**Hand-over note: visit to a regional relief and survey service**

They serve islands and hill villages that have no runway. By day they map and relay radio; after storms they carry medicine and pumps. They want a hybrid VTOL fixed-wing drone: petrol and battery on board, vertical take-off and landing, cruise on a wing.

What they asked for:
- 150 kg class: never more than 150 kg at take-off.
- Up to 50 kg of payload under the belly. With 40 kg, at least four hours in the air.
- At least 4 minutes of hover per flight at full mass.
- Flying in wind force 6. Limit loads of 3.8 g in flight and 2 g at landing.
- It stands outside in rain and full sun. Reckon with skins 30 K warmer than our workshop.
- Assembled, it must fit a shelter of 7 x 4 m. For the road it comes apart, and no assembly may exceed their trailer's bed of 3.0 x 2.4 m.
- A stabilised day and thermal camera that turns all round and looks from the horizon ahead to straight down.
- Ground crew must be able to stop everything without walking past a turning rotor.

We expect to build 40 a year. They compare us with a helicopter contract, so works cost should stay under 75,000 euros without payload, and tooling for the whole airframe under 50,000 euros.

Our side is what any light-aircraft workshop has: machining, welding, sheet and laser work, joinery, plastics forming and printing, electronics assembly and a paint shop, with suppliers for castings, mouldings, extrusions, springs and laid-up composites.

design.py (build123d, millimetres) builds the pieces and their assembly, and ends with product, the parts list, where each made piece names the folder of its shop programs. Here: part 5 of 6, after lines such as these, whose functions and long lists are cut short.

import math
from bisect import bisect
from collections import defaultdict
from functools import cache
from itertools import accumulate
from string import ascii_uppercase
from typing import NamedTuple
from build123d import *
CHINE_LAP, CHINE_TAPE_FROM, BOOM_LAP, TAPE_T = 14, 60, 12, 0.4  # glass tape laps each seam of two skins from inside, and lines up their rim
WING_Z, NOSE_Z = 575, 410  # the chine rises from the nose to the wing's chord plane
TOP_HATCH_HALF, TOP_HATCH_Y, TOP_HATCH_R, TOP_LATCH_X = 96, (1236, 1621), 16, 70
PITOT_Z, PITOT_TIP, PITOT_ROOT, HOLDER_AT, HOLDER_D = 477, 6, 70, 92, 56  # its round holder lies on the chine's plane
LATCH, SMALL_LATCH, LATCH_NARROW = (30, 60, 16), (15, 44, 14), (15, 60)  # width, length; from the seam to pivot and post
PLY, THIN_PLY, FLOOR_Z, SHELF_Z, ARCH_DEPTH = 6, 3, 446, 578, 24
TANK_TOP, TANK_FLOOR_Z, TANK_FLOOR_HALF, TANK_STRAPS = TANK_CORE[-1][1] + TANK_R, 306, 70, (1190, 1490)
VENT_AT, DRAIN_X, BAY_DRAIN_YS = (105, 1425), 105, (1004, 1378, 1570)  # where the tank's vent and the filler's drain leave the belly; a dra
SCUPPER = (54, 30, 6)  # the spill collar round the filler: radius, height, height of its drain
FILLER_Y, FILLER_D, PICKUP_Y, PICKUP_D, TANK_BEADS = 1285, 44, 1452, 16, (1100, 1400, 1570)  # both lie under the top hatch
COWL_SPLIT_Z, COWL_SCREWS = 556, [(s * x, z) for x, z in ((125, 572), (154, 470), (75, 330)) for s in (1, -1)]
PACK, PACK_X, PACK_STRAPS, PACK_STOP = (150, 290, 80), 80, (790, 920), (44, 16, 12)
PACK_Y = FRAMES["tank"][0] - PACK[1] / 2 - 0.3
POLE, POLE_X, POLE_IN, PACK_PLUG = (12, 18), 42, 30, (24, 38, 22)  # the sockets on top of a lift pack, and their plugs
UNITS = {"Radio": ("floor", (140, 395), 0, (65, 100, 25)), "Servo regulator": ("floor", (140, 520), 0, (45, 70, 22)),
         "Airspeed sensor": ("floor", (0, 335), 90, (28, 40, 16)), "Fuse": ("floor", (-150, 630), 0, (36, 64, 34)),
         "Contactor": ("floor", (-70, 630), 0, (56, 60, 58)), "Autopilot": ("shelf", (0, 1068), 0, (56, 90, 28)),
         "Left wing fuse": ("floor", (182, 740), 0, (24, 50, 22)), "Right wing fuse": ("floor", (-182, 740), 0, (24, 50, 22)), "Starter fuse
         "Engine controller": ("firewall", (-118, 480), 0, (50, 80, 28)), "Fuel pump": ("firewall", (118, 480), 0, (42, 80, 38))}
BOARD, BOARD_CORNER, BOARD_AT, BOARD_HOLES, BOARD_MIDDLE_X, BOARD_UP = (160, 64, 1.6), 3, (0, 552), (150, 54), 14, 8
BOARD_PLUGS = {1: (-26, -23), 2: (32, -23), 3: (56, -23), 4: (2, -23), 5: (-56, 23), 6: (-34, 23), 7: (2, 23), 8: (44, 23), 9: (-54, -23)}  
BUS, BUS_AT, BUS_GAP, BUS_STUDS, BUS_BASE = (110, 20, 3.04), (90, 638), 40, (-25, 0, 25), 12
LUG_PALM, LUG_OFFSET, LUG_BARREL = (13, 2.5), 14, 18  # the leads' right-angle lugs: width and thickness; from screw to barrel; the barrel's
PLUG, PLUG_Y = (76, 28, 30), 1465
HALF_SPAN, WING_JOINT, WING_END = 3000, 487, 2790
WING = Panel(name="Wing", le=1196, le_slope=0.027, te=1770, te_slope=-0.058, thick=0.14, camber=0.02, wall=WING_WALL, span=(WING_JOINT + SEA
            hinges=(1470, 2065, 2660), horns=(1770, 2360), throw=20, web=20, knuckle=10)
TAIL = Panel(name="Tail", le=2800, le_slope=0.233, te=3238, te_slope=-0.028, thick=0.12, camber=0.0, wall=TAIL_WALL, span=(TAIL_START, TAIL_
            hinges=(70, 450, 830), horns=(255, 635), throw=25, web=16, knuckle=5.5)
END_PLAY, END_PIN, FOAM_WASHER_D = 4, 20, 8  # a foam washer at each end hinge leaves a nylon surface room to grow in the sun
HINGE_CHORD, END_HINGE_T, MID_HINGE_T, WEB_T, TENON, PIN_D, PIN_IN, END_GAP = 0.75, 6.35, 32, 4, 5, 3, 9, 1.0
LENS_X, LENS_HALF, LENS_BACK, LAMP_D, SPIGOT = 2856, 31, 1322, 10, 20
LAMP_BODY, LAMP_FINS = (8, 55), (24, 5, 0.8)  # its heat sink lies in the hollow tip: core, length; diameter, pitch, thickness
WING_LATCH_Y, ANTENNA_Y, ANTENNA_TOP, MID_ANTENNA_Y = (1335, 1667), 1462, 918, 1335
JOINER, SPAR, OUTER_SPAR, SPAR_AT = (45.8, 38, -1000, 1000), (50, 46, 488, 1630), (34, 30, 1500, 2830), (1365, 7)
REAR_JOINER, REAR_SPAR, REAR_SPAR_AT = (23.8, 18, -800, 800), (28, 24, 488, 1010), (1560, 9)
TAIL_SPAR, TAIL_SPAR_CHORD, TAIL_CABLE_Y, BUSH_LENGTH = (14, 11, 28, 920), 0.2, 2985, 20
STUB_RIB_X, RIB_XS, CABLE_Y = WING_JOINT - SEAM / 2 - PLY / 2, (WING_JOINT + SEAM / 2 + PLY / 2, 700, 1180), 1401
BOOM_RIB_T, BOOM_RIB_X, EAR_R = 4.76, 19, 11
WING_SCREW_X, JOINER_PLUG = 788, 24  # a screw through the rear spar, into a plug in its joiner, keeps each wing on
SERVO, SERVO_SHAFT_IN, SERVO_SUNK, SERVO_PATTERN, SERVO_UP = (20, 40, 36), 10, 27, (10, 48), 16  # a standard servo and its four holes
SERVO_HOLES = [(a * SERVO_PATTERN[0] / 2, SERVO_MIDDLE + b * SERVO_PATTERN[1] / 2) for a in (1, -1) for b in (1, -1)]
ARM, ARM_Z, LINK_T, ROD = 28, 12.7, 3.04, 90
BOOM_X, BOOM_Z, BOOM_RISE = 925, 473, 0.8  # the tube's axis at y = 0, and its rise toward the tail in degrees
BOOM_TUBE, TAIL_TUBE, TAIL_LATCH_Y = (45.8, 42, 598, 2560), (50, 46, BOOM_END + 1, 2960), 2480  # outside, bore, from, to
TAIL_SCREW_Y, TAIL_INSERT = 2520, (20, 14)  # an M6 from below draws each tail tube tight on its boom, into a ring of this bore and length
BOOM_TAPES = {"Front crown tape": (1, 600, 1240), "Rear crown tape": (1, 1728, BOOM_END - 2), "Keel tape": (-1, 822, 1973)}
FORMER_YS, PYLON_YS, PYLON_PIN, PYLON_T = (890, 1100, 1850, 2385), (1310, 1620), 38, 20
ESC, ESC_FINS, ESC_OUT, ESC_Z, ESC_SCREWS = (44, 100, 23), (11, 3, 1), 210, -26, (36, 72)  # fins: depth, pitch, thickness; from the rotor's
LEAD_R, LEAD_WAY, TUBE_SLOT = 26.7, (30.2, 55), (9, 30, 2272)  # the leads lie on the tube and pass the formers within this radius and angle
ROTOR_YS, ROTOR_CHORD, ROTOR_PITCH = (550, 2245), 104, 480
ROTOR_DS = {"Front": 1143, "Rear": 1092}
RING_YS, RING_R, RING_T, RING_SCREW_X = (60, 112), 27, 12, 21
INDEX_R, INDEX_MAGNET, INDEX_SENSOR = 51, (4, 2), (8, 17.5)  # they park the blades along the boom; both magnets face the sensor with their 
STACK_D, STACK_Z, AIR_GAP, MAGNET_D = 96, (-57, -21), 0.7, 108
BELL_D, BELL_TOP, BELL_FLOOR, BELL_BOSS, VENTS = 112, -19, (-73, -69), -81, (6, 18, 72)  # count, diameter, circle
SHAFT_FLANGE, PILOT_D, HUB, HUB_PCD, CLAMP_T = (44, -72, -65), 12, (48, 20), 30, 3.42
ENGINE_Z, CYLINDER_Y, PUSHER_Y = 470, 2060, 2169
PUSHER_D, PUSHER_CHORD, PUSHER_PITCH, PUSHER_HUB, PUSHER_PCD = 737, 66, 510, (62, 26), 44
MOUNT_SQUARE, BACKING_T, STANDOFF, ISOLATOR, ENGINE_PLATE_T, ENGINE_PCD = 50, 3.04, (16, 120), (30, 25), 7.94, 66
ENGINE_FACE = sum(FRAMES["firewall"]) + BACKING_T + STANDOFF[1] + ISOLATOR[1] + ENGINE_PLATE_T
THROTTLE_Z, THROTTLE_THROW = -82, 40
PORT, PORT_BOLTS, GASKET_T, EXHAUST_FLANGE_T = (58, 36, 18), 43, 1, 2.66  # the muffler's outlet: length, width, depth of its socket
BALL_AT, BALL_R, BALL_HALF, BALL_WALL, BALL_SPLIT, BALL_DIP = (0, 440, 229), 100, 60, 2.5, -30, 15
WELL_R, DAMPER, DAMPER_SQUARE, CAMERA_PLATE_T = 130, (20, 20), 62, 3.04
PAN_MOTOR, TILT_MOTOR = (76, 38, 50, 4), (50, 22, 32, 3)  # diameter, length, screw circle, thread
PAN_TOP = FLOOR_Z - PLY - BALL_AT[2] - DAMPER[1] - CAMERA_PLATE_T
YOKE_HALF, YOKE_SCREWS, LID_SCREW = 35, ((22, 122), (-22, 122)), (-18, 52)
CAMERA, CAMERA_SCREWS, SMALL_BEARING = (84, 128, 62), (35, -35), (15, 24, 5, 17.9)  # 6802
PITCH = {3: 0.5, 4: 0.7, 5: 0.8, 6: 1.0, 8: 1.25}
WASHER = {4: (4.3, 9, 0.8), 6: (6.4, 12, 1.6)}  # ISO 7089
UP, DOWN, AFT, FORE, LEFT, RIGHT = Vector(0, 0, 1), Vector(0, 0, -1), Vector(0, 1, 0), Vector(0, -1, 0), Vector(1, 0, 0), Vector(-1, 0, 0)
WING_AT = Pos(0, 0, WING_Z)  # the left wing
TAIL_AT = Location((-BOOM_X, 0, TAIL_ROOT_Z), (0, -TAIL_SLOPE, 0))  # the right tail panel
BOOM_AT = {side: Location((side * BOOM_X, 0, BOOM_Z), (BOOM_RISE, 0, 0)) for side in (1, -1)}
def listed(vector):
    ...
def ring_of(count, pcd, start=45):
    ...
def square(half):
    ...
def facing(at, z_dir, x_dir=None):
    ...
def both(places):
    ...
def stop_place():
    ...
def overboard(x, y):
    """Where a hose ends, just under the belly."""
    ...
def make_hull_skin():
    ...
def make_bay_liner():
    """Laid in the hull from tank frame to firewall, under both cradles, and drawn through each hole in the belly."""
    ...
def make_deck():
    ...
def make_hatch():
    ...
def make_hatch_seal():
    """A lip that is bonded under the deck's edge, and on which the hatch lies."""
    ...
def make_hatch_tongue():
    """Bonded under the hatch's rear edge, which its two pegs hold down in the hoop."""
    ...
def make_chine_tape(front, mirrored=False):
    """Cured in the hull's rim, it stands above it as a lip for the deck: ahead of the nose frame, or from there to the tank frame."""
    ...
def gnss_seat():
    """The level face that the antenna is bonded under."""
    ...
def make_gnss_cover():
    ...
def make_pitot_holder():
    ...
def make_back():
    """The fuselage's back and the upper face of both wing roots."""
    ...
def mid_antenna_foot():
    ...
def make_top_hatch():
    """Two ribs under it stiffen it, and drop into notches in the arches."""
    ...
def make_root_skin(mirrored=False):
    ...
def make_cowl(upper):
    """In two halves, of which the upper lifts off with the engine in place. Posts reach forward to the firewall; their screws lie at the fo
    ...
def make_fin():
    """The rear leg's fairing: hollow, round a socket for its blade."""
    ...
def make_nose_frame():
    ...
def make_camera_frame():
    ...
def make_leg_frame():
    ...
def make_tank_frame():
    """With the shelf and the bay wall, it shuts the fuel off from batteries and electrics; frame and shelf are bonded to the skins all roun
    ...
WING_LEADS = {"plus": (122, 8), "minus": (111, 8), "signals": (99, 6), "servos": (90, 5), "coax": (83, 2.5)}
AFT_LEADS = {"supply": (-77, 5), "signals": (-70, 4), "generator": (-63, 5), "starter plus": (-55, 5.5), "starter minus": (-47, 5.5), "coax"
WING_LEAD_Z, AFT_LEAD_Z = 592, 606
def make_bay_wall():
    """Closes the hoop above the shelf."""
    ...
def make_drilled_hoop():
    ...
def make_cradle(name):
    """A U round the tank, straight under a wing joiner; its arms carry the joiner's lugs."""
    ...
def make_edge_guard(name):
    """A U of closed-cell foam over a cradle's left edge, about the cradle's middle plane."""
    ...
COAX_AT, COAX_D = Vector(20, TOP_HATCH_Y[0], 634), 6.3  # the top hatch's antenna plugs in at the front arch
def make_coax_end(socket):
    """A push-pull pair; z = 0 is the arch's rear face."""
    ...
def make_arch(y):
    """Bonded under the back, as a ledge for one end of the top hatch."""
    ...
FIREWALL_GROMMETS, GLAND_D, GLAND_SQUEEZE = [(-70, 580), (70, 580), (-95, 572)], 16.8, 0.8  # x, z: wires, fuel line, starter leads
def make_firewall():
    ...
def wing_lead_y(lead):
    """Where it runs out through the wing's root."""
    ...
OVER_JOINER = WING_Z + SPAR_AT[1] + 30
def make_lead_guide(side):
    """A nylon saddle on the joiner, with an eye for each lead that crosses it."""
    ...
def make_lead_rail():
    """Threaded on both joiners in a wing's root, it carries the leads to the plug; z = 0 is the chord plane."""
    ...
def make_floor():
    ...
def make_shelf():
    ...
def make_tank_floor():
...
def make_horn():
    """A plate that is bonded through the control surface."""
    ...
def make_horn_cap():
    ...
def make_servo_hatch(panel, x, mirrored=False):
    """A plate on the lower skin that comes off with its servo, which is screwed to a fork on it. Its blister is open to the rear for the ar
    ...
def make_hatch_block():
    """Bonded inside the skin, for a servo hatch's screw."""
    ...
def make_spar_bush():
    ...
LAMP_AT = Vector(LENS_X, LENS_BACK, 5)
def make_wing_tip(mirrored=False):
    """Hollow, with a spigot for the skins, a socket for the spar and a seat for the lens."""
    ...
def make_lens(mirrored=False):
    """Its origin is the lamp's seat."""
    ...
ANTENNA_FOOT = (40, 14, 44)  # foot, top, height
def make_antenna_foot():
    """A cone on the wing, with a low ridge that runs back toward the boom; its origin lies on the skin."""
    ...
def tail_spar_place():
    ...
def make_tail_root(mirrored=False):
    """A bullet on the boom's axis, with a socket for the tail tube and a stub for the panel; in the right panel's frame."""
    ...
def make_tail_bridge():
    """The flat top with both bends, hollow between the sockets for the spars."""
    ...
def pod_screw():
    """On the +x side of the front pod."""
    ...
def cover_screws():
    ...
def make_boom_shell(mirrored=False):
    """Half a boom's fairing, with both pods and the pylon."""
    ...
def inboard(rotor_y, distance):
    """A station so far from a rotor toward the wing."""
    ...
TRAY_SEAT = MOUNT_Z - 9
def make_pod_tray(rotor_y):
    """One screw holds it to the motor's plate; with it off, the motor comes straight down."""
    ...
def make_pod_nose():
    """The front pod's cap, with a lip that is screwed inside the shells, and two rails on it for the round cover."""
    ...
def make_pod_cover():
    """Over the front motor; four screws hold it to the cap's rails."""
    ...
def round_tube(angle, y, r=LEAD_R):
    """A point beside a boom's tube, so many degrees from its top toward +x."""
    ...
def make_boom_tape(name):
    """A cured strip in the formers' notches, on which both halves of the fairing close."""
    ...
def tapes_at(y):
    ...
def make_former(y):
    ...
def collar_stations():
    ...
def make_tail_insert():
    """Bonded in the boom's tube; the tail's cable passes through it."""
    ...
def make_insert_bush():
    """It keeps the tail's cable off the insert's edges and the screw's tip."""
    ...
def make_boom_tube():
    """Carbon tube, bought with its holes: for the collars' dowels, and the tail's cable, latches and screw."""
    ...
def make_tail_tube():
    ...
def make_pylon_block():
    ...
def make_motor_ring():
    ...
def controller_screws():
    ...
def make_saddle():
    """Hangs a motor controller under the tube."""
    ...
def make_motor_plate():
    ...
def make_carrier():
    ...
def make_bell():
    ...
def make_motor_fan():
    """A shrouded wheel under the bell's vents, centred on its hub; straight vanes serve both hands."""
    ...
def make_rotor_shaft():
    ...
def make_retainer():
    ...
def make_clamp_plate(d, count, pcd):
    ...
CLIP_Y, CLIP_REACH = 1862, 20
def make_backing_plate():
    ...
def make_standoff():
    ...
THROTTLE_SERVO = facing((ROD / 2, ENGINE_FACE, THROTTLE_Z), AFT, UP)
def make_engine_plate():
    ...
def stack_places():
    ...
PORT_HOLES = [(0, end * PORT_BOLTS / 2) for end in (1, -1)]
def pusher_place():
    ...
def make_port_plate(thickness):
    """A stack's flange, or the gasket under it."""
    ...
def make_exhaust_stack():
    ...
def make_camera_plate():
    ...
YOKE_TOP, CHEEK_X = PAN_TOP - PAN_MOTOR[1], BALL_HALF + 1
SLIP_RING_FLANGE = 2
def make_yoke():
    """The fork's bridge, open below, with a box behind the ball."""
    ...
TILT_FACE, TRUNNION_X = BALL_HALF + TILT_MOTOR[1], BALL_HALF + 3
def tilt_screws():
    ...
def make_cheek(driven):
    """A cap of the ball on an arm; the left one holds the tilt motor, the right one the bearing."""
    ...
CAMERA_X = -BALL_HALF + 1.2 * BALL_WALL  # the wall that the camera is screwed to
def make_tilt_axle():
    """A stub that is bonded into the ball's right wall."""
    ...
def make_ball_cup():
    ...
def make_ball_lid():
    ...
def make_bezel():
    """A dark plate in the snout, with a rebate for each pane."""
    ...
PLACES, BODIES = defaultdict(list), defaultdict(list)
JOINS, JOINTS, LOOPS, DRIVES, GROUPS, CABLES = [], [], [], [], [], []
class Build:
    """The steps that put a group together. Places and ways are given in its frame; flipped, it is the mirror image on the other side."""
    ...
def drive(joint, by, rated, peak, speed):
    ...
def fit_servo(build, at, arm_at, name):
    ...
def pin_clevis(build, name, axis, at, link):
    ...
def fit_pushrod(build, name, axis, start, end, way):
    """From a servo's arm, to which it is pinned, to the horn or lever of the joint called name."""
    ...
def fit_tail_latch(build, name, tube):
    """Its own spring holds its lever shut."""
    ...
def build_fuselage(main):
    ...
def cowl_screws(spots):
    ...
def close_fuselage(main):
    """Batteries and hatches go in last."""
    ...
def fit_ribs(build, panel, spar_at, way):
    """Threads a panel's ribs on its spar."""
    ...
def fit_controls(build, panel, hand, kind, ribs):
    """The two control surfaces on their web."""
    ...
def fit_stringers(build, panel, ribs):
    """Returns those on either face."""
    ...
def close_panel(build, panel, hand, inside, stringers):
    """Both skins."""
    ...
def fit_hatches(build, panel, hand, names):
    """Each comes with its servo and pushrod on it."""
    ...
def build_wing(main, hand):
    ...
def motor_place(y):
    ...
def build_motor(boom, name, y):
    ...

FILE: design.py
def build_boom(main, side, hand):
    boom = Build(BOOM_AT[side])
    tube = boom.put("Boom tube")
    formers = dict(zip(FORMER_YS, "ABCD"))
    threaded = collar_stations() + [(y, f"Former {letter}") for y, letter in formers.items()]
    rings = {y: boom.put(piece, Pos(0, 0 if y in formers else y, 0), AFT, BOOM_TUBE[3] - y + 20, glue=[tube]) for y, piece in sorted(threaded)}
    for y, _ in collar_stations():
        boom.push("Pin 3x8", [facing((RING_R - 8, y, 0), LEFT)], 10, glue=[rings[y]])
    for y in (inboard(rotor, ESC_OUT) for rotor in ROTOR_YS):
        boom.put("Saddle", Pos(0, y, 0), DOWN, 20, glue=[tube])
        boom.put("Motor controller", Pos(0, y, ESC_Z), DOWN, 40)
        boom.push("Tapping screw 2.9x9.5", [facing((u, y + v, ESC_Z - 3), DOWN) for u, v in controller_screws()], 36)
    for y, end in zip(ROTOR_YS, ("front", "rear")):
        build_motor(boom, f"{end} {hand} rotor", y)
    ring = facing((0, TAIL_SCREW_Y - TAIL_INSERT[1] / 2, 0), AFT, DOWN)
    boom.push("Insert bush", [ring], 60, glue=boom.push("Tail insert", [ring], 60, glue=[tube]))
    boom.put("Tail socket", facing((0, BOOM_TUBE[3], 0), AFT), AFT, 30, glue=[tube])
    boom.put("Pod nose", way=FORE, travel=60)
    tapes = [boom.put(name, way=UP * end, travel=20, glue=[rings[y] for y in FORMER_YS if name in tapes_at(y)]) for name, (end, _, _) in BOOM_TAPES.items()]
    shell = boom.put("Boom shell left", way=LEFT, travel=80, glue=[*tapes, *(rings[y] for y in FORMER_YS)])
    boom.put("Boom shell right", way=RIGHT, travel=80, glue=[shell, *tapes, *(rings[y] for y in FORMER_YS)])
    boom.put("Pod cover", travel=60)
    boom.push("Tapping screw 2.9x9.5", both([pod_screw()]) + cover_screws(), 12)
    for y, end in zip(ROTOR_YS, ROTOR_DS):
        boom.put(f"{end} pod tray", way=DOWN, travel=60)
        boom.push("Screw M4x16", [facing((0, inboard(y, RING_YS[1]), TRAY_SEAT), DOWN)], 55)
    hung = main.within(BOOM_AT[side])
    hung.take(f"{hand} boom", boom, DOWN, 90)
    hung.push("Button screw M8x20", [facing((s * (BOOM_RIB_X + BOOM_RIB_T / 2), y, PYLON_PIN), (s, 0, 0)) for s in (1, -1) for y in PYLON_YS], 45)


def build_tail(main):
    tail = main.aside()
    bridge, tubes = tail.put("Tail bridge"), {}
    down_spar = -Plane(tail_spar_place()).x_dir
    for hand, side in (("right", -1), ("left", 1)):
        panel = Build(TAIL_AT, side > 0, steps=tail.steps)
        spar = panel.put("Tail spar", tail_spar_place() * Pos(sum(TAIL_SPAR[2:]) / 2, 0, 0), down_spar, 70, glue=[bridge])
        ribs = fit_ribs(panel, TAIL, lambda x: spar, down_spar)
        stringers = fit_stringers(panel, TAIL, ribs)
        web, names = fit_controls(panel, TAIL, hand, "ruddervator", ribs)
        root = panel.put(f"Tail root {hand}", way=down_spar, travel=50, glue=[spar])
        close_panel(panel, TAIL, hand, [web, root, bridge, *(rib for _, rib in ribs)], stringers)
        fit_hatches(panel, TAIL, hand, names)
        boom = tail.within(BOOM_AT[side])
        tubes[side] = boom.put("Tail tube", way=FORE, travel=200, glue=[root])
        boom.put("Tail plug", facing((0, BOOM_TUBE[3], 0), AFT), FORE, 160, glue=[tubes[side]])
    main.within(BOOM_AT[1]).take("tail", tail, AFT, 150)
    for hand, side in (("left", 1), ("right", -1)):
        boom = main.within(BOOM_AT[side])
        for number, turn in enumerate((90, -90), 1):
            fit_tail_latch(boom.within(Rot(0, turn, 0)), f"{hand} tail latch {number}", tubes[side])
        boom.screw(6, 16, [facing((0, TAIL_SCREW_Y, -TAIL_TUBE[0] / 2), DOWN)], "Lock")

def build_engine(main):
    engine = main.aside(Pos(0, 0, ENGINE_Z))
    lever_axis, servo_axis = (Vector(side * ROD / 2, ENGINE_FACE + ARM_Z, THROTTLE_Z) for side in (-1, 1))
    case, crank, _ = engine.step([engine.add("Engine"), engine.add("Crank", body="pusher"), engine.add("Throttle lever", facing(lever_axis, FORE, RIGHT), "throttle")], UP, 0)
    for hand, at in zip(("left", "right"), stack_places()):
        engine.push("Exhaust gasket", [at * Pos(0, 0, PORT[2])], 10)
        stack = engine.aside(at)
        pipe = stack.put("Exhaust stack")
        stack.put("Exhaust flange", Pos(0, 0, PORT[2] + GASKET_T), DOWN, 30, weld=[pipe])
        engine.take(f"{hand} stack", stack, Plane(at).z_dir, 25)
        engine.screw(5, 16, [at * Pos(x, y, PORT[2] + GASKET_T + EXHAUST_FLANGE_T) for x, y in PORT_HOLES], "Lock")
    plate = engine.aside()
    plate.put("Engine plate")
    servo = fit_servo(plate, THROTTLE_SERVO, facing(servo_axis, AFT, LEFT), "throttle")
    plate.push("Screw M3x10", [THROTTLE_SERVO * Pos(x, y, 3) for x, y in SERVO_HOLES], 12)
    engine.take("engine plate", plate, FORE, 40)
    engine.screw(6, 20, [facing((x, ENGINE_FACE - ENGINE_PLATE_T, z), FORE) for x, z in ring_of(4, ENGINE_PCD, 0)], "Lock")
    link = fit_pushrod(engine, "throttle", AFT, servo_axis + DOWN * ARM, lever_axis + DOWN * ARM, DOWN)
    pin_clevis(engine, "throttle", AFT, lever_axis + DOWN * ARM, link)
    engine.hinge("throttle", "frame", lever_axis, AFT, [-THROTTLE_THROW, THROTTLE_THROW])
    engine.hinge("throttle servo", "frame", servo_axis, AFT)
    engine.hinge("pusher", "frame", (0, PUSHER_Y - 40, 0), FORE)
    drive("throttle", servo, 4, 6, 300)
    drive("pusher", [case, crank], 26, 30, 39000)
    main.take("engine", engine, AFT, 130)
    main.screw(8, 20, [facing((x, ENGINE_FACE, ENGINE_Z + z), AFT) for x, z in square(MOUNT_SQUARE)], "Lock")
    main.steps.append({"put": [main.add("Upper cowl")], "path": [listed(AFT * 4), listed(UP * 150)]})
    main.push("Tapping screw 3.5x16", cowl_screws(COWL_SCREWS[:2]), 150)


def build_camera(main):
    fork = main.aside(Pos(BALL_AT))
    fork.put("Camera plate", Pos(0, 0, PAN_TOP))
    top = PAN_TOP + CAMERA_PLATE_T
    for x, y in square(DAMPER_SQUARE):
        fork.put("Damper", Pos(x, y, top + DAMPER[1]) * Rot(180, 0, 0), travel=20)
        fork.push("Screw M4x8", [facing((x, y, PAN_TOP), DOWN)], 10)
    pan = fork.step([fork.add("Pan stator", Pos(0, 0, YOKE_TOP)), fork.add("Pan rotor", Pos(0, 0, YOKE_TOP), "pan")], DOWN, 20)
    fork.push("Screw M4x10", [Pos(x, y, top) for x, y in ring_of(4, PAN_MOTOR[2])], 12)
    fork.step([fork.add("Slip ring", Pos(0, 0, YOKE_TOP), glue=pan[:1]), fork.add("Slip ring rotor", Pos(0, 0, YOKE_TOP), "pan", glue=pan[1:])], UP, 50)
    yoke = fork.within(body="pan")
    yoke.put("Yoke", way=DOWN, travel=20)
    yoke.push("Screw M4x12", [facing((x, y, YOKE_TOP - 5), DOWN) for x, y in ring_of(4, PAN_MOTOR[2])], 14)

    ball = fork.aside(Rot(BALL_DIP, 0, 0), "tilt")
    cheeks, motor_at = Build(fork.frame, body="pan", steps=ball.steps), facing((BALL_HALF, 0, 0), LEFT, AFT)
    cup = ball.put("Ball cup")
    axle = ball.push("Tilt axle", [facing((-BALL_HALF, 0, 0), RIGHT)], 10, glue=[cup])
    tilt = ball.step([cheeks.add("Tilt stator", motor_at), ball.add("Tilt rotor", motor_at)], LEFT, 20)
    ball.push("Screw M3x8", [facing((-CAMERA_X, y, z), RIGHT) for y, z in tilt_screws()], 10)
    ball.put("Camera", way=FORE, travel=110)
    ball.push("Screw M3x8", [facing((-BALL_HALF, 0, z), RIGHT) for z in CAMERA_SCREWS], 10)
    lid = ball.put("Ball lid", way=FORE, travel=90)
    ball.push("Tapping screw 2.9x9.5", [facing((side * BALL_HALF, LID_SCREW[0], -side * LID_SCREW[1]), (side, 0, 0)) for side in (1, -1)], 12)
    bezel = ball.put("Bezel", way=FORE, travel=10, glue=[lid])
    for pane in ("Window", "Thermal window"):
        ball.put(pane, way=FORE, travel=10, glue=[bezel])
    seat = facing((-TRUNNION_X, 0, 0), RIGHT)
    outer, _ = ball.step([cheeks.add("Bearing 6802 outer", seat), ball.add("Bearing 6802 inner", seat, press=axle)], RIGHT, 10)
    cheeks.put("Right cheek", way=RIGHT, travel=30, glue=[outer])
    cheeks.put("Left cheek", way=LEFT, travel=40)
    cheeks.push("Screw M3x10", [facing((TILT_FACE + 5, y, z), LEFT) for y, z in tilt_screws()], 25)
    fork.take("ball", ball, FORE, 150)
    yoke.push("Tapping screw 3.5x16", [facing((side * (CHEEK_X + 6), y, z), (side, 0, 0)) for side in (1, -1) for y, z in YOKE_SCREWS], 25)
    fork.hinge("pan", "frame", (0, 0, YOKE_TOP + PAN_MOTOR[1] * 0.7), UP)
    fork.hinge("tilt", "pan", (0, 0, 0), LEFT, [-30 - BALL_DIP, 90 - BALL_DIP])
    drive("pan", pan, 0.6, 1.2, 90)
    drive("tilt", tilt, 0.3, 0.6, 90)
    main.take("camera", fork, DOWN, 240)
    for x, y in square(DAMPER_SQUARE):
        seat = Pos(x, BALL_AT[1] + y, FLOOR_Z)
        main.push("Washer M4", [seat], 12)
        main.push("Nut M4", [seat * Pos(0, 0, WASHER[4][2])], 12)


def fit_propeller(build, piece, clamp, at, hub, count, pcd):
    """at: the hub's middle; it comes from -z."""
    build.put(piece, at, -Plane(at).z_dir, 40)
    build.put(clamp, at * Pos(0, 0, -hub[1] / 2 - CLAMP_T), -Plane(at).z_dir, 20)
    build.screw(5, 40, [at * facing((x, y, -hub[1] / 2 - CLAMP_T), DOWN) for x, y in ring_of(count, pcd)], "Lock")


def lay_out():
    main = Build()
    build_fuselage(main)
    build_engine(main)
    build_camera(main)
    for hand, side in (("left", 1), ("right", -1)):
        build_wing(main, hand)
        build_boom(main, side, hand)
    build_tail(main)
    close_fuselage(main)
    for hand, side in (("left", 1), ("right", -1)):
        for y, end, turn in zip(ROTOR_YS, ("front", "rear"), (-side, side)):
            fit_propeller(main.within(BOOM_AT[side] * motor_place(y), f"{end} {hand} rotor"), f"{end.capitalize()} rotor {'CCW' if turn > 0 else 'CW'}", "Rotor clamp",
                          Pos(0, 0, BELL_BOSS - HUB[1] / 2), HUB, 4, HUB_PCD)
    fit_propeller(main.within(Pos(0, 0, ENGINE_Z), "pusher"), "Pusher", "Pusher clamp", pusher_place(), PUSHER_HUB, 6, PUSHER_PCD)
    lay_cables(main)
    return GROUPS + main.steps


# ================================================================ cables
def beside_packs(side, lane, tier, start=600, end=995):
    """The harness runs along the hull's sides, so that the packs lift straight out between."""
    x, z = side * (PACK_X + PACK[0] / 2 + 10 + 9 * lane), SHELF_Z + 8 + 9.5 * tier
    return [(x, start, z - 30), (x, 960, z), (x, end, z)]


def through_wall(x, z, high):
    """Over the shelf, and through a hole in the bay wall."""
    return [(x, 1085, high), (x, 1118, z), (x, 1290, z)]


def to_wing(side, lead, high=WING_LEAD_Z):
    x, turn = side * WING_LEADS[lead][0], wing_lead_y(lead)
    return [*through_wall(x, WING_LEAD_Z, high), (x, SPAR_AT[0] - 25, OVER_JOINER), (x, turn, OVER_JOINER), *((side * out, turn, WING_Z + 9) for out in (280, WING_JOINT - PLUG[2]))]


def to_engine(lead, bush, shift, end):
    """On through a bush in the firewall, to the top of the engine's controller."""
    x, (u, z) = AFT_LEADS[lead][0], map(sum, zip(FIREWALL_GROMMETS[bush], shift))
    return [*through_wall(x, AFT_LEAD_Z, AFT_LEAD_Z + 6), (x, SPAR_AT[0] - 25, OVER_JOINER), (x, SPAR_AT[0] + 35, OVER_JOINER), (x, REAR_SPAR_AT[0], 603), (x, 1640, z), (u, 1725, z), (u, 1794, z), (*end, 542), (*end, 519)]


def lay_lift_cables(main):
    cable = main.cable
    plug_y, plug_z = PACK_Y + poles()[0].Y + PACK_PLUG[0] / 2 - PACK_PLUG[1], FLOOR_Z + PACK[2] + PACK_PLUG[2] / 2
    outer_pole, inner_pole = PACK_X + POLE_X, PACK_X - POLE_X

    def lug(end, stud, high):
        """Up out of a lug on the plus (-1) or minus (1) bar."""
        return [(BUS_AT[0] + BUS_STUDS[stud], BUS_AT[1] + end * (BUS_GAP / 2 + LUG_OFFSET), z) for z in (FLOOR_Z + BUS_BASE + BUS[2] + 6, high)]

    # Both outer leads have a loop, so that their plugs lift clear of the packs
    cable(PACK_LEAD, "red", [(-outer_pole, plug_y, plug_z), (-outer_pole, 672, plug_z), (-146, 616, plug_z + 16), (-150, 612, FLOOR_Z + UNITS["Fuse"][3][2])])
    cable(PACK_LEAD, "red", [(-132, 618, 466), (-98, 618, 466)])
    cable(PACK_LEAD, "red", [*lug(-1, 0, 545), (-56, 612, 545), (-56, 612, FLOOR_Z + UNITS["Contactor"][3][2])])
    cable(PACK_LEAD, "yellow", [(-inner_pole, plug_y, plug_z), (-inner_pole, 658, plug_z), (inner_pole, 658, plug_z), (inner_pole, plug_y, plug_z)])
    cable(PACK_LEAD, "black", [*lug(1, 2, 613), (135, 594, 613), (135, 594, plug_z), (outer_pole, 690, plug_z), (outer_pole, plug_y + 5, plug_z)])
    for side, name, plus, minus in ((1, "Left", [*lug(-1, 2, 520), (182, 650, 505)], 1), (-1, "Right", [*lug(-1, 1, 565), (-120, 604, 565), (-182, 604, 505)], 0)):
        _, (x, y), _, size = UNITS[f"{name} wing fuse"]
        cable(WING_LEAD, "red", [*plus, (x, y - 16, 505), (x, y - 16, FLOOR_Z + size[2])])
        cable(WING_LEAD, "red", [(x, y + 16, FLOOR_Z + size[2]), *beside_packs(side, 2, 0, y + 16), *to_wing(side, "plus")])
        riser = lug(1, minus, 556)
        turn = [(riser[0][0], 618, 556)] * (side > 0)  # ahead of the pack's lead
        cable(WING_LEAD, "black", [*riser, *turn, *beside_packs(side, 0, 0, (riser + turn)[-1][1]), *to_wing(side, "minus")])


def lay_fuselage_cables(main):
    cable, pilot = main.cable, UNITS["Autopilot"][3][0] / 2

    def from_board(number, d, colour, high, corners):
        x, y = BOARD_PLUGS[number]
        cable(d, colour, [(x, BOARD_AT[1] + y, FLOOR_Z + BOARD_UP + 10), (x, BOARD_AT[1] + y, high), *corners])

    def to_pilot(lane, tier, y):
        return [*beside_packs(1, lane, tier, end=y), (pilot, y, SHELF_Z + 21)]

    # avionics supply
    slip_ring, stop = BALL_AT[2] + PAN_TOP + SLIP_RING_FLANGE, Plane(stop_place())
    from_board(1, 7, "red", 490, [(-80, 500, 490), (-105, 500, 490)])
    from_board(2, 4, "black", 484, [(-3, BALL_AT[1], 484), (-3, BALL_AT[1], slip_ring)])
    from_board(3, 4, "black", 496, [(130, 430, 496), (130, 430, 470)])
    from_board(4, 5, "red", 505, [(130, 545, 505), (130, 545, 467)])
    from_board(5, 3, "yellow", 530, [(-85, 480, 530), (-85, 280, 500), *(stop.from_local_coords((0, 0, -depth)) for depth in (60, 34))])
    from_board(6, 3, "yellow", 484, [(-20, 608, 484), (-42, 608, 484)])
    from_board(7, 4, "black", 540, to_pilot(2, 1, 1058))
    from_board(8, 5, "red", 590, [*beside_packs(-1, 2, 2, 640), *to_engine("supply", 0, (-3.3, -2), (-116, 1790))])
    from_board(9, 5, "red", 580, [*beside_packs(-1, 1, 2), *to_engine("generator", 0, (3.3, -2), (-100, 1790))])
    cable(5.5, "red", [(-125, 525, 485), (-125, 556, 485), (-186, 556, 485), (-186, 556, 464)])
    cable(5.5, "red", [(-186, 578, 464), (-186, 578, 520), *beside_packs(-1, 0, 2, 680), *to_engine("starter plus", 2, (-3.5, 0), (-136, 1786))])
    cable(5.5, "black", [(-113, 525, 492), (-113, 570, 497), *beside_packs(-1, 0, 3), *to_engine("starter minus", 2, (3.5, 0), (-127, 1786))])
    for side, riser, antenna in ((1, [(152, 505, 467), (152, 505, 540)], [(160, 425, 470), (160, 425, 540)]),
                                 (-1, [(128, 505, 467), (128, 505, 575), (-100, 585, 565)], [(140, 380, 470), (140, 380, 555), (0, 545, 600), (-120, 560, 590)])):
        cable(5, "red", [*riser, *beside_packs(side, 1, 1), *to_wing(side, "servos", 598)])
        cable(2.5, "black", [*antenna, *beside_packs(side, 0, 1), *to_wing(side, "coax", 598)])
        cable(6, "grey", [(side * pilot, 1062, 586), (side * WING_LEADS["signals"][0], 1062, 586), *to_wing(side, "signals", 587)])
    # signals
    antenna = gnss_seat() + DOWN * 10
    cable(3, "black", [antenna + AFT * 30, (0, 260, antenna.Z), (20, 330, antenna.Z), *to_pilot(1, 2, 1037)])
    cable(3, "grey", [(-12, 335, 461), (-12, 335, 500), (60, 440, 560), *to_pilot(0, 2, 1029)])
    for x, to in ((-2.1, 6), (2.1, 14)):
        cable(4, "white", [(x, PITOT_ROOT + 50, PITOT_Z), (x, 200, PITOT_Z), (to, 290, 485), (to, 335, 485), (to, 335, 461)])
    cable(6, "grey", [(160, 400, 470), (160, 400, 550), *to_pilot(2, 2, 1047)])
    cable(3, "blue", [(3, BALL_AT[1], slip_ring), (3, BALL_AT[1], 462), (80, 432, 462), (107.5, 432, 462)])
    cable(2.5, "black", [(150, 425, 470), (150, 425, 560), *beside_packs(1, 0, 3), (0, 1060, 616), (0, 1100, 616), (0, 1122, AFT_LEAD_Z), (0, 1165, AFT_LEAD_Z), COAX_AT + FORE * 30, COAX_AT + FORE * 9.5])
    # The top hatch's pigtail lies in a loop: the hatch lifts 200, is unplugged, and takes it along
    loop = [(30, 1300, 614), (30, 1330, 614), (-30, 1330, 614), (-30, 1255, 614), (8, 1255, 604), (0, MID_ANTENNA_Y, 609)]
    cable(2.5, "black", [COAX_AT + AFT * 24.5, COAX_AT + AFT * 38, *loop, mid_antenna_foot() + DOWN * 10], ["frame"] * 7 + ["top hatch"] * 2)
    cable(4, "grey", [(-pilot, 1085, 598), (AFT_LEADS["signals"][0], 1085, 598), *to_engine("signals", 0, (0, 4), (-108, 1782))[1:]])
    # engine bay
    cable(9, "black", [(-118, 1795, 500), (-112, 1850, 495), (-85, 1950, ENGINE_Z), (-42, 1950, ENGINE_Z)])
    clip_x, clip_z = MOUNT_SQUARE + CLIP_REACH, ENGINE_Z - MOUNT_SQUARE
    to_cylinder = lambda s: [(s * clip_x, CLIP_Y - 20, clip_z), (s * clip_x, CLIP_Y + 14, clip_z), (s * 80, 1910, 416), *((s * x, CYLINDER_Y + s * 8, z) for x, z in ((80, 410), (170, 410), (170, ENGINE_Z - 12)))]
    cable(5, "red", [(-124, 1795, 455), (-124, 1808, 455), *to_cylinder(-1)])
    cable(5, "red", [(-108, 1795, 450), (-108, 1808, 450), (-76, 1824, 399), (clip_x, 1824, 399), *to_cylinder(1)])
    cable(4, "grey", [(-100, 1795, 475), (-100, 1835, 475), (0, 1870, 410), (35, 1875, ENGINE_Z + THROTTLE_Z), (35, ENGINE_FACE - SERVO_SUNK, ENGINE_Z + THROTTLE_Z)])
    for colour, dz in (("red", 2), ("black", -2)):
        cable(3, colour, [(x, y, 464 + dz) for x, y in ((-104, 1795), (-104, 1818), (104, 1818), (104, 1805))])
    cable(2.5, "grey", [(0, PICKUP_Y, TANK_TOP + 21), (0, PICKUP_Y, 586), (-4, 1490, 586), (16, 1530, 563), (34, 1600, 563), (66, 1715, 580), (66, 1790, 580), (80, 1818, 484), (-104, 1818, 484), (-104, 1795, 484)])  # the level sender's
    cable(6, "yellow", [(0, PICKUP_Y + 16, TANK_TOP + 16), (0, PICKUP_Y + 36, TANK_TOP + 16), (26, 1530, 563), (44, 1600, 563), (72, 1715, 580), (72, 1792, 580), (112, 1792, 542), (112, 1792, 519)])
    spout = TANK_TOP + SCUPPER[2]
    cable(6, "yellow", [(x, FILLER_Y, z) for x, z in ((SCUPPER[0] + 12, spout), (182, spout), (180, 440), (125, 335), (DRAIN_X, 306))] + [overboard(DRAIN_X, FILLER_Y)])
    cable(6, "yellow", [(118, 1805, 460), (112, 1850, 460), (85, 1935, 450), (52, 1972, 412), (45, ENGINE_FACE + 84, ENGINE_Z + THROTTLE_Z), (13, ENGINE_FACE + 84, ENGINE_Z + THROTTLE_Z)])
    vent_x, vent_y = VENT_AT
    cable(4, "yellow", [(0, PICKUP_Y - 12, TANK_TOP + 16), (0, vent_y, TANK_TOP + 16), (180, vent_y, TANK_TOP + 16), (178, vent_y, 440), (130, vent_y, 350), (vent_x, vent_y, 314), overboard(*VENT_AT)])
    stator = BALL_AT[2] + PAN_TOP
    cable(3, "grey", [(0, BALL_AT[1] + 8, slip_ring), (0, BALL_AT[1] + 8, stator + 16), (0, BALL_AT[1] + 58, stator + 16), (0, BALL_AT[1] + 58, stator - 10), (0, BALL_AT[1] + PAN_MOTOR[0] / 2, stator - 10)])
    # from the slip ring down the left arm, and through the tilt motor's shaft
    gimbal, arm = main.within(Pos(BALL_AT)), CHEEK_X + 4
    down_arm = lambda y: [(0, y, YOKE_TOP), (0, y, 122), (arm, y, 122), (arm, y, 62)]
    gimbal.cable(3, "black", [*down_arm(-1.6), (TILT_FACE + 4.5, -1.6, 32), (TILT_FACE + 4.5, -1.6, 0), (CAMERA_X + CAMERA[0], -1.6, 0)], ["pan"] * 6 + ["tilt"])
    gimbal.cable(3, "grey", [*down_arm(1.6), (TILT_FACE - 6, 1.6, TILT_MOTOR[0] / 2)], ["pan"] * 5)


def servo_lead(panel, x):
    """The last two points of a servo's cable."""
    return [(hinge_at(panel, x) * servo_place(panel, x) * Pos(0, -22, -SERVO_SUNK - back)).position for back in (30, 0)]


def lay_side_cables(side):
    wing, boom, tail = Build(WING_AT, side < 0), Build(BOOM_AT[side]), Build(TAIL_AT, side > 0)
    in_wing = lambda x, y, z: (WING_AT.inverse() * BOOM_AT[1] * Pos(x, y, z)).position
    plug = WING_JOINT + PLUG[2]

    def down_pylon(way, y, high, x, past, angle):
        """From the wing's plug into the pylon, forward (-1) or aft (1) past its block, and on to the top of the tube."""
        block, top = PYLON_YS[way > 0], in_wing(x, y, 45)
        on_tube = [(x, y, 45), *((past[0], block + way * step, past[1]) for step in (-16, 16)), round_tube(angle, block + way * 90)]
        return [(plug, top.Y, high), (top.X, top.Y, high), *(in_wing(*p) for p in on_tube)]

    for way, y, rotor, former in ((-1, 1441, ROTOR_YS[0], FORMER_YS[0] - 8), (1, 1470, ROTOR_YS[1], FORMER_YS[2] + 12)):
        face = inboard(rotor, ESC_OUT + ESC[1] / 2 - 4)
        for d, colour, high, x, past, angle, end in ((6, "red", 11, -10, (-29, 10), -45, -13), (6, "black", 19, 10, (29, 10), 45, 13), (3, "grey", 3, -2, (-25, 19), -20, -19.5)):
            last = math.degrees(math.atan2(end, ESC_Z))
            spiral = [round_tube(angle + (last - angle) * k / 6, former + (face - former) * k / 6, LEAD_R + 0.7 * (k > 0)) for k in range(6)]
            wing.cable(d, colour, [*down_pylon(way, y, high, x, past, angle), *(in_wing(*p) for p in (*spiral, (end, face, ESC_Z)))])
        motor, near = boom.within(motor_place(rotor)), ESC_OUT - ESC[1] / 2
        for d, colour, x in ((5, "red", -9.3), (5, "yellow", 9.3), (5, "blue", 14.4), (2.5, "grey", -13.5)):
            motor.cable(d, colour, [(x, v, z) for v, z in ((near, 3), (near - 10, 3), (128, -4), (60, -4), (46, -12), (math.sqrt(38 ** 2 - x * x), STACK_Z[1] + 5))])
        motor.cable(2.5, "grey", [(0, near, 3), (0, near - 10, 3), (-11, 128, -9.5), (-11, 98, -9.5), (0, 80, -10), (0, INDEX_R + INDEX_SENSOR[0] / 2, -10)])
    over_rings = [round_tube(20, FORMER_YS[2] + 20), *(round_tube(0, y, RING_R + 3.2) for y in (2100, TUBE_SLOT[2] - 22)), (0, TUBE_SLOT[2] + 24, 11), (0, BOOM_TUBE[3] - 22, 0)]
    wing.cable(5, "grey", [*down_pylon(1, 1488, 11, 2, (25, 19), 20), *(in_wing(*p) for p in over_rings)])
    seat = antenna_seat()
    wing.cable(2.5, "black", [(plug, 1435, 18), (BOOM_X - 40, 1435, 20), (BOOM_X, 1435, 20), (BOOM_X, ANTENNA_Y, 20), seat + UP * 10])
    ends = [(SPAR[3], servo_lead(WING, WING.horns[0])), (WING.hinges[1], servo_lead(WING, WING.horns[1])), (WING_END, [(LENS_X, CABLE_Y, LAMP_AT.Z), LAMP_AT + AFT * LAMP_BODY[1]])]
    for (dy, dz), (last, lead) in zip(((2.2, -1.4), (0, 2.4), (-2.2, -1.4)), ends):
        wing.cable(4, "grey", [(plug, 1433 + dy, 7 + dz), (560, 1433 + dy, 7 + dz), *((x, CABLE_Y + dy, SPAR_AT[1] + dz) for x in (660, last + 10)), *lead])
    in_tail = lambda y, z: (TAIL_AT.inverse() * BOOM_AT[-1] * Pos(0, y, 0)).position + UP * z
    for z, horn, last in ((-2.1, TAIL.horns[0], 90), (2.1, TAIL.horns[1], TAIL.hinges[1])):
        tail.cable(4, "grey", [in_tail(BOOM_TUBE[3] + 15, z), (0, TAIL_CABLE_Y, z), (last, TAIL_CABLE_Y, z), *servo_lead(TAIL, horn)])


def lay_cables(main):
    lay_lift_cables(main)
    lay_fuselage_cables(main)
    for side in (1, -1):
        lay_side_cables(side)


PAINT, BLACK, BLACK_PAINT, ALLOY = "#7f8b9c paint", "#17191c plastic", "#1b1d20 paint", "aluminium"


def made(name, material, finish=None):
    return {name: {"folder": name.lower().replace(" ", "_"), "material": material, **({"finish": finish} if finish else {})}}


def bought(what, grams, finish=BLACK, threads=(), stud=None, **more):
    male = [{"male": True, "d": stud[0], "pitch": PITCH[stud[0]], "from": [0, 0, 0], "to": [0, 0, -stud[1]]}] if stud else []
    return {"bought": what, "grams": grams, "finish": finish, **({"threads": [t.thread() for t in threads] + male} if threads or stud else {}), **more}


def tape(wide, long):
    return bought(f"glass-fibre tape {wide} mm, laid in epoxy", round(wide * long * TAPE_T * 1.5e-3), material="fabric")


def carbon(size, more="", finish=BLACK):
    outside, bore, start, end = size
    return bought(f"carbon tube {outside} x {bore} x {end - start}{more}", round(math.pi / 4 * (outside ** 2 - bore ** 2) * (end - start) * 1.55e-3), finish, material="carbon fibre")


if __name__ == "__main__":
    order = lay_out()
    assembly = Compound(children=[
        *[at * make_hull_skin() for at in PLACES["Hull"]],  # Hull
        *[at * make_deck() for at in PLACES["Deck"]],  # Deck
        *[at * make_hatch() for at in PLACES["Hatch"]],  # Hatch
        *[at * make_hatch_tongue() for at in PLACES["Hatch tongue"]],  # Hatch tongue
        *[at * make_back() for at in PLACES["Back"]],  # Back
        *[at * make_top_hatch() for at in PLACES["Top hatch"]],  # Top hatch
        *[at * make_root_skin() for at in PLACES["Root skin left"]],  # Root skin left
        *[at * make_root_skin(True) for at in PLACES["Root skin right"]],  # Root skin right
        *[at * make_gnss_cover() for at in PLACES["GNSS cover"]],  # GNSS cover
        *[at * make_pitot_holder() for at in PLACES["Pitot holder"]],  # Pitot holder
        *[at * make_cowl(True) for at in PLACES["Upper cowl"]],  # Upper cowl
        *[at * make_cowl(False) for at in PLACES["Lower cowl"]],  # Lower cowl
        *[at * make_fin() for at in PLACES["Fin"]],  # Fin
        *[at * make_fin_blade() for at in PLACES["Fin blade"]],  # Fin blade
        *[at * make_fin_angle() for at in PLACES["Fin angle"]],  # Fin angle
        *[at * make_nose_frame() for at in PLACES["Nose frame"]],  # Nose frame
        *[at * make_camera_frame() for at in PLACES["Camera frame"]],  # Camera frame
        *[at * make_leg_frame() for at in PLACES["Leg frame"]],  # Leg frame
        *[at * make_tank_frame() for at in PLACES["Tank frame"]],  # Tank frame
        *[at * make_drilled_hoop() for at in PLACES["Hoop"]],  # Hoop
        *[at * make_bay_wall() for at in PLACES["Bay wall"]],  # Bay wall
        *[at * make_cradle("spar") for at in PLACES["Spar cradle"]],  # Spar cradle
        *[at * make_cradle("rear") for at in PLACES["Rear cradle"]],  # Rear cradle
        *[at * make_arch(TOP_HATCH_Y[0]) for at in PLACES["Front arch"]],  # Front arch
        *[at * make_arch(TOP_HATCH_Y[1]) for at in PLACES["Rear arch"]],  # Rear arch
        *[at * make_firewall() for at in PLACES["Firewall"]],  # Firewall
        *[at * make_floor() for at in PLACES["Floor"]],  # Floor
        *[at * make_shelf() for at in PLACES["Shelf"]],  # Shelf
        *[at * make_lead_guide(1) for at in PLACES["Lead guide left"]],  # Lead guide left
        *[at * make_lead_guide(-1) for at in PLACES["Lead guide right"]],  # Lead guide right
        *[at * make_lead_rail() for at in PLACES["Lead rail"]],  # Lead rail
        *[at * make_tank_floor() for at in PLACES["Tank floor"]],  # Tank floor
        *[at * make_pack_stop() for at in PLACES["Pack stop"]],  # Pack stop
        *[at * make_tank_buffer() for at in PLACES["Tank buffer"]],  # Tank buffer
        *[at * make_tank_pad() for at in PLACES["Tank pad"]],  # Tank pad
        *[at * make_tank() for at in PLACES["Tank"]],  # Tank
        *[at * make_lug("spar") for at in PLACES["Spar lug"]],  # Spar lug
        *[at * make_lug("rear") for at in PLACES["Rear lug"]],  # Rear lug
        *[at * make_camera_well() for at in PLACES["Camera well"]],  # Camera well
        *[at * make_leg() for at in PLACES["Leg"]],  # Leg
        *[at * make_leg_beam() for at in PLACES["Leg beam"]],  # Leg beam
        *[at * make_payload_bar() for at in PLACES["Payload bar"]],  # Payload bar
        *[at * make_foot() for at in PLACES["Foot"]],  # Foot
        *[at * make_board() for at in PLACES["Distribution board"]],  # Distribution board
        *[at * make_bus_bar() for at in PLACES["Bus bar"]],  # Bus bar
        *[at * make_bus_base() for at in PLACES["Bus base"]],  # Bus base
        *[at * make_bus_cover() for at in PLACES["Bus cover"]],  # Bus cover
        *[at * make_panel_skin(WING, 1) for at in PLACES["Wing upper skin left"]],  # Wing upper skin left
        *[at * make_panel_skin(WING, 1, True) for at in PLACES["Wing upper skin right"]],  # Wing upper skin right
        *[at * make_panel_skin(WING, -1) for at in PLACES["Wing lower skin left"]],  # Wing lower skin left
        *[at * make_panel_skin(WING, -1, True) for at in PLACES["Wing lower skin right"]],  # Wing lower skin right
        *[at * make_panel_skin(TAIL, 1, True) for at in PLACES["Tail upper skin left"]],  # Tail upper skin left
        *[at * make_panel_skin(TAIL, 1) for at in PLACES["Tail upper skin right"]],  # Tail upper skin right
        *[at * make_panel_skin(TAIL, -1, True) for at in PLACES["Tail lower skin left"]],  # Tail lower skin left
        *[at * make_panel_skin(TAIL, -1) for at in PLACES["Tail lower skin right"]],  # Tail lower skin right
        *[at * make_rib(*RIBS["Stub rib"]) for at in PLACES["Stub rib"]],  # Stub rib
        *[at * make_rib(*RIBS["Wing rib A"]) for at in PLACES["Wing rib A"]],  # Wing rib A
        *[at * make_rib(*RIBS["Wing rib B"]) for at in PLACES["Wing rib B"]],  # Wing rib B
        *[at * make_rib(*RIBS["Wing rib C"]) for at in PLACES["Wing rib C"]],  # Wing rib C
        *[at * make_rib(*RIBS["Wing rib D"]) for at in PLACES["Wing rib D"]],  # Wing rib D
        *[at * make_rib(*RIBS["Wing rib E"]) for at in PLACES["Wing rib E"]],  # Wing rib E
        *[at * make_rib(*RIBS["Wing rib F"]) for at in PLACES["Wing rib F"]],  # Wing rib F
        *[at * make_rib(*RIBS["Wing rib G"]) for at in PLACES["Wing rib G"]],  # Wing rib G
        *[at * make_rib(*RIBS["Wing rib H"]) for at in PLACES["Wing rib H"]],  # Wing rib H
        *[at * make_rib(*RIBS["Wing rib I"]) for at in PLACES["Wing rib I"]],  # Wing rib I
        *[at * make_rib(*RIBS["Tail rib A"]) for at in PLACES["Tail rib A"]],  # Tail rib A
        *[at * make_rib(*RIBS["Tail rib B"]) for at in PLACES["Tail rib B"]],  # Tail rib B
        *[at * make_rib(*RIBS["Tail rib C"]) for at in PLACES["Tail rib C"]],  # Tail rib C
        *[at * make_rib(*RIBS["Tail rib D"]) for at in PLACES["Tail rib D"]],  # Tail rib D
        *[at * make_rib(*RIBS["Tail rib E"]) for at in PLACES["Tail rib E"]],  # Tail rib E

        *[at * make_rib(WING, BOOM_RIBS["Inner boom rib"], BOOM_RIB_T) for at in PLACES["Inner boom rib"]],  # Inner boom rib
        *[at * make_rib(WING, BOOM_RIBS["Outer boom rib"], BOOM_RIB_T) for at in PLACES["Outer boom rib"]],  # Outer boom rib
        *[at * make_stringer("Upper stringer A") for at in PLACES["Upper stringer A"]],  # Upper stringer A
        *[at * make_stringer("Upper stringer B") for at in PLACES["Upper stringer B"]],  # Upper stringer B
        *[at * make_stringer("Upper stringer C") for at in PLACES["Upper stringer C"]],  # Upper stringer C
        *[at * make_stringer("Upper stringer D") for at in PLACES["Upper stringer D"]],  # Upper stringer D
        *[at * make_stringer("Upper stringer E") for at in PLACES["Upper stringer E"]],  # Upper stringer E
        *[at * make_stringer("Upper stringer F") for at in PLACES["Upper stringer F"]],  # Upper stringer F
        *[at * make_stringer("Upper stringer G") for at in PLACES["Upper stringer G"]],  # Upper stringer G
        *[at * make_stringer("Upper stringer H") for at in PLACES["Upper stringer H"]],  # Upper stringer H
        *[at * make_stringer("Upper stringer I") for at in PLACES["Upper stringer I"]],  # Upper stringer I
        *[at * make_stringer("Upper stringer J") for at in PLACES["Upper stringer J"]],  # Upper stringer J
        *[at * make_stringer("Upper stringer K") for at in PLACES["Upper stringer K"]],  # Upper stringer K
        *[at * make_stringer("Lower stringer A") for at in PLACES["Lower stringer A"]],  # Lower stringer A
        *[at * make_stringer("Lower stringer B") for at in PLACES["Lower stringer B"]],  # Lower stringer B
        *[at * make_stringer("Lower stringer C") for at in PLACES["Lower stringer C"]],  # Lower stringer C
        *[at * make_stringer("Lower stringer D") for at in PLACES["Lower stringer D"]],  # Lower stringer D
        *[at * make_stringer("Lower stringer E") for at in PLACES["Lower stringer E"]],  # Lower stringer E
        *[at * make_stringer("Lower stringer F") for at in PLACES["Lower stringer F"]],  # Lower stringer F
        *[at * make_stringer("Lower stringer G") for at in PLACES["Lower stringer G"]],  # Lower stringer G
        *[at * make_stringer("Lower stringer H") for at in PLACES["Lower stringer H"]],  # Lower stringer H
        *[at * make_stringer("Lower stringer I") for at in PLACES["Lower stringer I"]],  # Lower stringer I
        *[at * make_stringer("Tail stringer A") for at in PLACES["Tail stringer A"]],  # Tail stringer A
        *[at * make_stringer("Tail stringer B") for at in PLACES["Tail stringer B"]],  # Tail stringer B
        *[at * make_stringer("Tail stringer C") for at in PLACES["Tail stringer C"]],  # Tail stringer C
        *[at * make_stringer("Tail stringer D") for at in PLACES["Tail stringer D"]],  # Tail stringer D
        *[at * make_stringer("Tail stringer E") for at in PLACES["Tail stringer E"]],  # Tail stringer E
        *[at * make_stringer("Tail stringer F") for at in PLACES["Tail stringer F"]],  # Tail stringer F
        *[at * make_stringer("Tail stringer G") for at in PLACES["Tail stringer G"]],  # Tail stringer G
        *[at * make_stringer("Tail stringer H") for at in PLACES["Tail stringer H"]],  # Tail stringer H
        *[at * make_stringer("Tail stringer I") for at in PLACES["Tail stringer I"]],  # Tail stringer I
        *[at * make_stringer("Tail stringer J") for at in PLACES["Tail stringer J"]],  # Tail stringer J
        *[at * make_web(WING) for at in PLACES["Wing web"]],  # Wing web
        *[at * make_hinge(WING, True) for at in PLACES["Wing middle hinge"]],  # Wing middle hinge
        *[at * make_hinge(WING, False) for at in PLACES["Wing end hinge"]],  # Wing end hinge
        *[at * make_servo_hatch(WING, WING.horns[0]) for at in PLACES["Wing inner servo hatch left"]],  # Wing inner servo hatch left
        *[at * make_servo_hatch(WING, WING.horns[0], True) for at in PLACES["Wing inner servo hatch right"]],  # Wing inner servo hatch right
        *[at * make_servo_hatch(WING, WING.horns[1]) for at in PLACES["Wing outer servo hatch left"]],  # Wing outer servo hatch left
        *[at * make_servo_hatch(WING, WING.horns[1], True) for at in PLACES["Wing outer servo hatch right"]],  # Wing outer servo hatch right
        *[at * make_web(TAIL) for at in PLACES["Tail web"]],  # Tail web
        *[at * make_hinge(TAIL, True) for at in PLACES["Tail middle hinge"]],  # Tail middle hinge
        *[at * make_hinge(TAIL, False) for at in PLACES["Tail end hinge"]],  # Tail end hinge
        *[at * make_servo_hatch(TAIL, TAIL.horns[0], True) for at in PLACES["Tail inner servo hatch left"]],  # Tail inner servo hatch left
        *[at * make_servo_hatch(TAIL, TAIL.horns[0]) for at in PLACES["Tail inner servo hatch right"]],  # Tail inner servo hatch right
        *[at * make_servo_hatch(TAIL, TAIL.horns[1], True) for at in PLACES["Tail outer servo hatch left"]],  # Tail outer servo hatch left
        *[at * make_servo_hatch(TAIL, TAIL.horns[1]) for at in PLACES["Tail outer servo hatch right"]],  # Tail outer servo hatch right
        *[at * make_surface(WING, False) for at in PLACES["Inner aileron left"]],  # Inner aileron left
        *[at * make_surface(WING, False, True) for at in PLACES["Inner aileron right"]],  # Inner aileron right
        *[at * make_surface(WING, True) for at in PLACES["Outer aileron left"]],  # Outer aileron left
        *[at * make_surface(WING, True, True) for at in PLACES["Outer aileron right"]],  # Outer aileron right
        *[at * make_surface(TAIL, False, True) for at in PLACES["Inner ruddervator left"]],  # Inner ruddervator left
        *[at * make_surface(TAIL, False) for at in PLACES["Inner ruddervator right"]],  # Inner ruddervator right
        *[at * make_surface(TAIL, True, True) for at in PLACES["Outer ruddervator left"]],  # Outer ruddervator left
        *[at * make_surface(TAIL, True) for at in PLACES["Outer ruddervator right"]],  # Outer ruddervator right
        *[at * make_hatch_block() for at in PLACES["Hatch block"]],  # Hatch block
        *[at * make_horn() for at in PLACES["Horn"]],  # Horn
        *[at * make_horn_cap() for at in PLACES["Horn cap"]],  # Horn cap
        *[at * make_spar_bush() for at in PLACES["Spar bush"]],  # Spar bush
        *[at * make_joiner_plug() for at in PLACES["Joiner plug"]],  # Joiner plug
        *[at * make_wing_tip() for at in PLACES["Wing tip left"]],  # Wing tip left
        *[at * make_wing_tip(True) for at in PLACES["Wing tip right"]],  # Wing tip right
        *[at * make_lens() for at in PLACES["Lens left"]],  # Lens left
        *[at * make_lens(True) for at in PLACES["Lens right"]],  # Lens right
        *[at * make_antenna_foot() for at in PLACES["Antenna foot"]],  # Antenna foot
        *[at * make_tail_root() for at in PLACES["Tail root right"]],  # Tail root right
        *[at * make_tail_root(True) for at in PLACES["Tail root left"]],  # Tail root left
        *[at * make_tail_bridge() for at in PLACES["Tail bridge"]],  # Tail bridge
        *[at * make_tail_tube() for at in PLACES["Tail tube"]],  # Tail tube
        *[at * make_boom_shell() for at in PLACES["Boom shell left"]],  # Boom shell left
        *[at * make_boom_shell(True) for at in PLACES["Boom shell right"]],  # Boom shell right
        *[at * make_pod_nose() for at in PLACES["Pod nose"]],  # Pod nose
        *[at * make_pod_cover() for at in PLACES["Pod cover"]],  # Pod cover
        *[at * make_pod_tray(ROTOR_YS[0]) for at in PLACES["Front pod tray"]],  # Front pod tray
        *[at * make_pod_tray(ROTOR_YS[1]) for at in PLACES["Rear pod tray"]],  # Rear pod tray
        *[at * make_former(FORMER_YS[0]) for at in PLACES["Former A"]],  # Former A
        *[at * make_former(FORMER_YS[1]) for at in PLACES["Former B"]],  # Former B
        *[at * make_former(FORMER_YS[2]) for at in PLACES["Former C"]],  # Former C
        *[at * make_former(FORMER_YS[3]) for at in PLACES["Former D"]],  # Former D
        *[at * make_pylon_block() for at in PLACES["Pylon block"]],  # Pylon block
        *[at * make_motor_ring() for at in PLACES["Motor ring"]],  # Motor ring
        *[at * make_tail_insert() for at in PLACES["Tail insert"]],  # Tail insert
        *[at * make_saddle() for at in PLACES["Saddle"]],  # Saddle
        *[at * make_motor_plate() for at in PLACES["Motor plate"]],  # Motor plate
        *[at * make_carrier() for at in PLACES["Motor carrier"]],  # Motor carrier
        *[at * make_bell() for at in PLACES["Bell"]],  # Bell
        *[at * make_motor_fan() for at in PLACES["Motor fan"]],  # Motor fan
        *[at * make_rotor_shaft() for at in PLACES["Rotor shaft"]],  # Rotor shaft
        *[at * make_retainer() for at in PLACES["Retainer"]],  # Retainer
        *[at * make_clamp_plate(HUB[0], 4, HUB_PCD) for at in PLACES["Rotor clamp"]],  # Rotor clamp
        *[at * make_clamp_plate(PUSHER_HUB[0], 6, PUSHER_PCD) for at in PLACES["Pusher clamp"]],  # Pusher clamp
        *[at * make_backing_plate() for at in PLACES["Backing plate"]],  # Backing plate
        *[at * make_standoff() for at in PLACES["Standoff"]],  # Standoff
        *[at * make_engine_plate() for at in PLACES["Engine plate"]],  # Engine plate
        *[at * make_exhaust_stack() for at in PLACES["Exhaust stack"]],  # Exhaust stack
        *[at * make_port_plate(EXHAUST_FLANGE_T) for at in PLACES["Exhaust flange"]],  # Exhaust flange
        *[at * make_camera_plate() for at in PLACES["Camera plate"]],  # Camera plate
        *[at * make_yoke() for at in PLACES["Yoke"]],  # Yoke
        *[at * make_cheek(True) for at in PLACES["Left cheek"]],  # Left cheek
        *[at * make_cheek(False) for at in PLACES["Right cheek"]],  # Right cheek
        *[at * make_tilt_axle() for at in PLACES["Tilt axle"]],  # Tilt axle
        *[at * make_ball_cup() for at in PLACES["Ball cup"]],  # Ball cup
        *[at * make_ball_lid() for at in PLACES["Ball lid"]],  # Ball lid
        *[at * make_bezel() for at in PLACES["Bezel"]],  # Bezel
        *[at * make_tube(JOINER) for at in PLACES["Joiner"]],  # Joiner
        *[at * make_drilled_tube(REAR_JOINER, (WING_SCREW_X, -WING_SCREW_X)) for at in PLACES["Rear joiner"]],  # Rear joiner
        *[at * make_tube(SPAR) for at in PLACES["Spar"]],  # Spar
        *[at * make_tube(OUTER_SPAR) for at in PLACES["Outer spar"]],  # Outer spar
        *[at * make_drilled_tube(REAR_SPAR, (WING_SCREW_X,)) for at in PLACES["Rear spar"]],  # Rear spar
        *[at * make_tube(TAIL_SPAR) for at in PLACES["Tail spar"]],  # Tail spar
        *[at * make_boom_tube() for at in PLACES["Boom tube"]],  # Boom tube
        *[at * make_latch_stud(14, 10) for at in PLACES["Latch"]],  # Latch
        *[at * make_hook(LATCH) for at in PLACES["Latch lever"]],  # Latch lever
        *[at * make_latch_stud(9, 9) for at in PLACES["Small latch"]],  # Small latch
        *[at * make_hook(SMALL_LATCH) for at in PLACES["Small latch lever"]],  # Small latch lever
        *[at * make_latch_stud(9, 0) for at in PLACES["Latch post"]],  # Latch post
        *[at * make_anchor_nut("Hump anchor nut") for at in PLACES["Hump anchor nut"]],  # Hump anchor nut
        *[at * make_anchor_nut("Back anchor nut") for at in PLACES["Back anchor nut"]],  # Back anchor nut
        *[at * make_anchor_nut("Wing anchor nut") for at in PLACES["Wing anchor nut"]],  # Wing anchor nut
        *[at * make_tail_latch(LATCH_NARROW) for at in PLACES["Tail latch"]],  # Tail latch
        *[at * make_tail_latch_lever(LATCH_NARROW, 3.9) for at in PLACES["Tail latch lever"]],  # Tail latch lever
        *[at * make_hatch_seal() for at in PLACES["Hatch seal"]],  # Hatch seal
        *[at * make_nose_tape(WING) for at in PLACES["Nose tape left"]],  # Nose tape left
        *[at * make_nose_tape(WING, True) for at in PLACES["Nose tape right"]],  # Nose tape right
        *[at * make_nose_tape(TAIL, True) for at in PLACES["Tail tape left"]],  # Tail tape left
        *[at * make_nose_tape(TAIL) for at in PLACES["Tail tape right"]],  # Tail tape right
        *[at * make_chine_tape(True) for at in PLACES["Front chine tape left"]],  # Front chine tape left
        *[at * make_chine_tape(True, True) for at in PLACES["Front chine tape right"]],  # Front chine tape right
        *[at * make_chine_tape(False) for at in PLACES["Main chine tape left"]],  # Main chine tape left
        *[at * make_chine_tape(False, True) for at in PLACES["Main chine tape right"]],  # Main chine tape right
        *[at * make_boom_tape("Front crown tape") for at in PLACES["Front crown tape"]],  # Front crown tape
        *[at * make_boom_tape("Rear crown tape") for at in PLACES["Rear crown tape"]],  # Rear crown tape
        *[at * make_boom_tape("Keel tape") for at in PLACES["Keel tape"]],  # Keel tape
        *[at * make_bay_liner() for at in PLACES["Bay liner"]],  # Bay liner
        *[at * make_edge_guard("spar") for at in PLACES["Spar cradle guard"]],  # Spar cradle guard
        *[at * make_edge_guard("rear") for at in PLACES["Rear cradle guard"]],  # Rear cradle guard
        *[at * make_washer((PIN_D + 0.1, FOAM_WASHER_D, END_PLAY)) for at in PLACES["Foam washer"]],  # Foam washer
        *[at * make_pitot() for at in PLACES["Pitot"]],  # Pitot
        *[at * make_antenna(12, ANTENNA_TOP - WING_Z - antenna_seat().Z - ANTENNA_FOOT[2], 34) for at in PLACES["Antenna"]],  # Antenna
        *[at * make_antenna(9, 135, 10) for at in PLACES["Short antenna"]],  # Short antenna
        *[at * make_coax_end(True) for at in PLACES["Coax socket"]],  # Coax socket
        *[at * make_coax_end(False) for at in PLACES["Coax plug"]],  # Coax plug
        *[at * make_insert_bush() for at in PLACES["Insert bush"]],  # Insert bush
        *[at * make_gnss_antenna() for at in PLACES["GNSS antenna"]],  # GNSS antenna
        *[at * make_stop_switch() for at in PLACES["Stop switch"]],  # Stop switch
        *[at * make_radio() for at in PLACES["Radio"]],  # Radio
        *[at * make_unit(UNITS["Servo regulator"][3]) for at in PLACES["Servo regulator"]],  # Servo regulator
        *[at * make_unit(UNITS["Airspeed sensor"][3]) for at in PLACES["Airspeed sensor"]],  # Airspeed sensor
        *[at * make_unit(UNITS["Fuse"][3]) for at in PLACES["Fuse"]],  # Fuse
        *[at * make_unit(UNITS["Left wing fuse"][3]) for at in PLACES["Left wing fuse"]],  # Left wing fuse
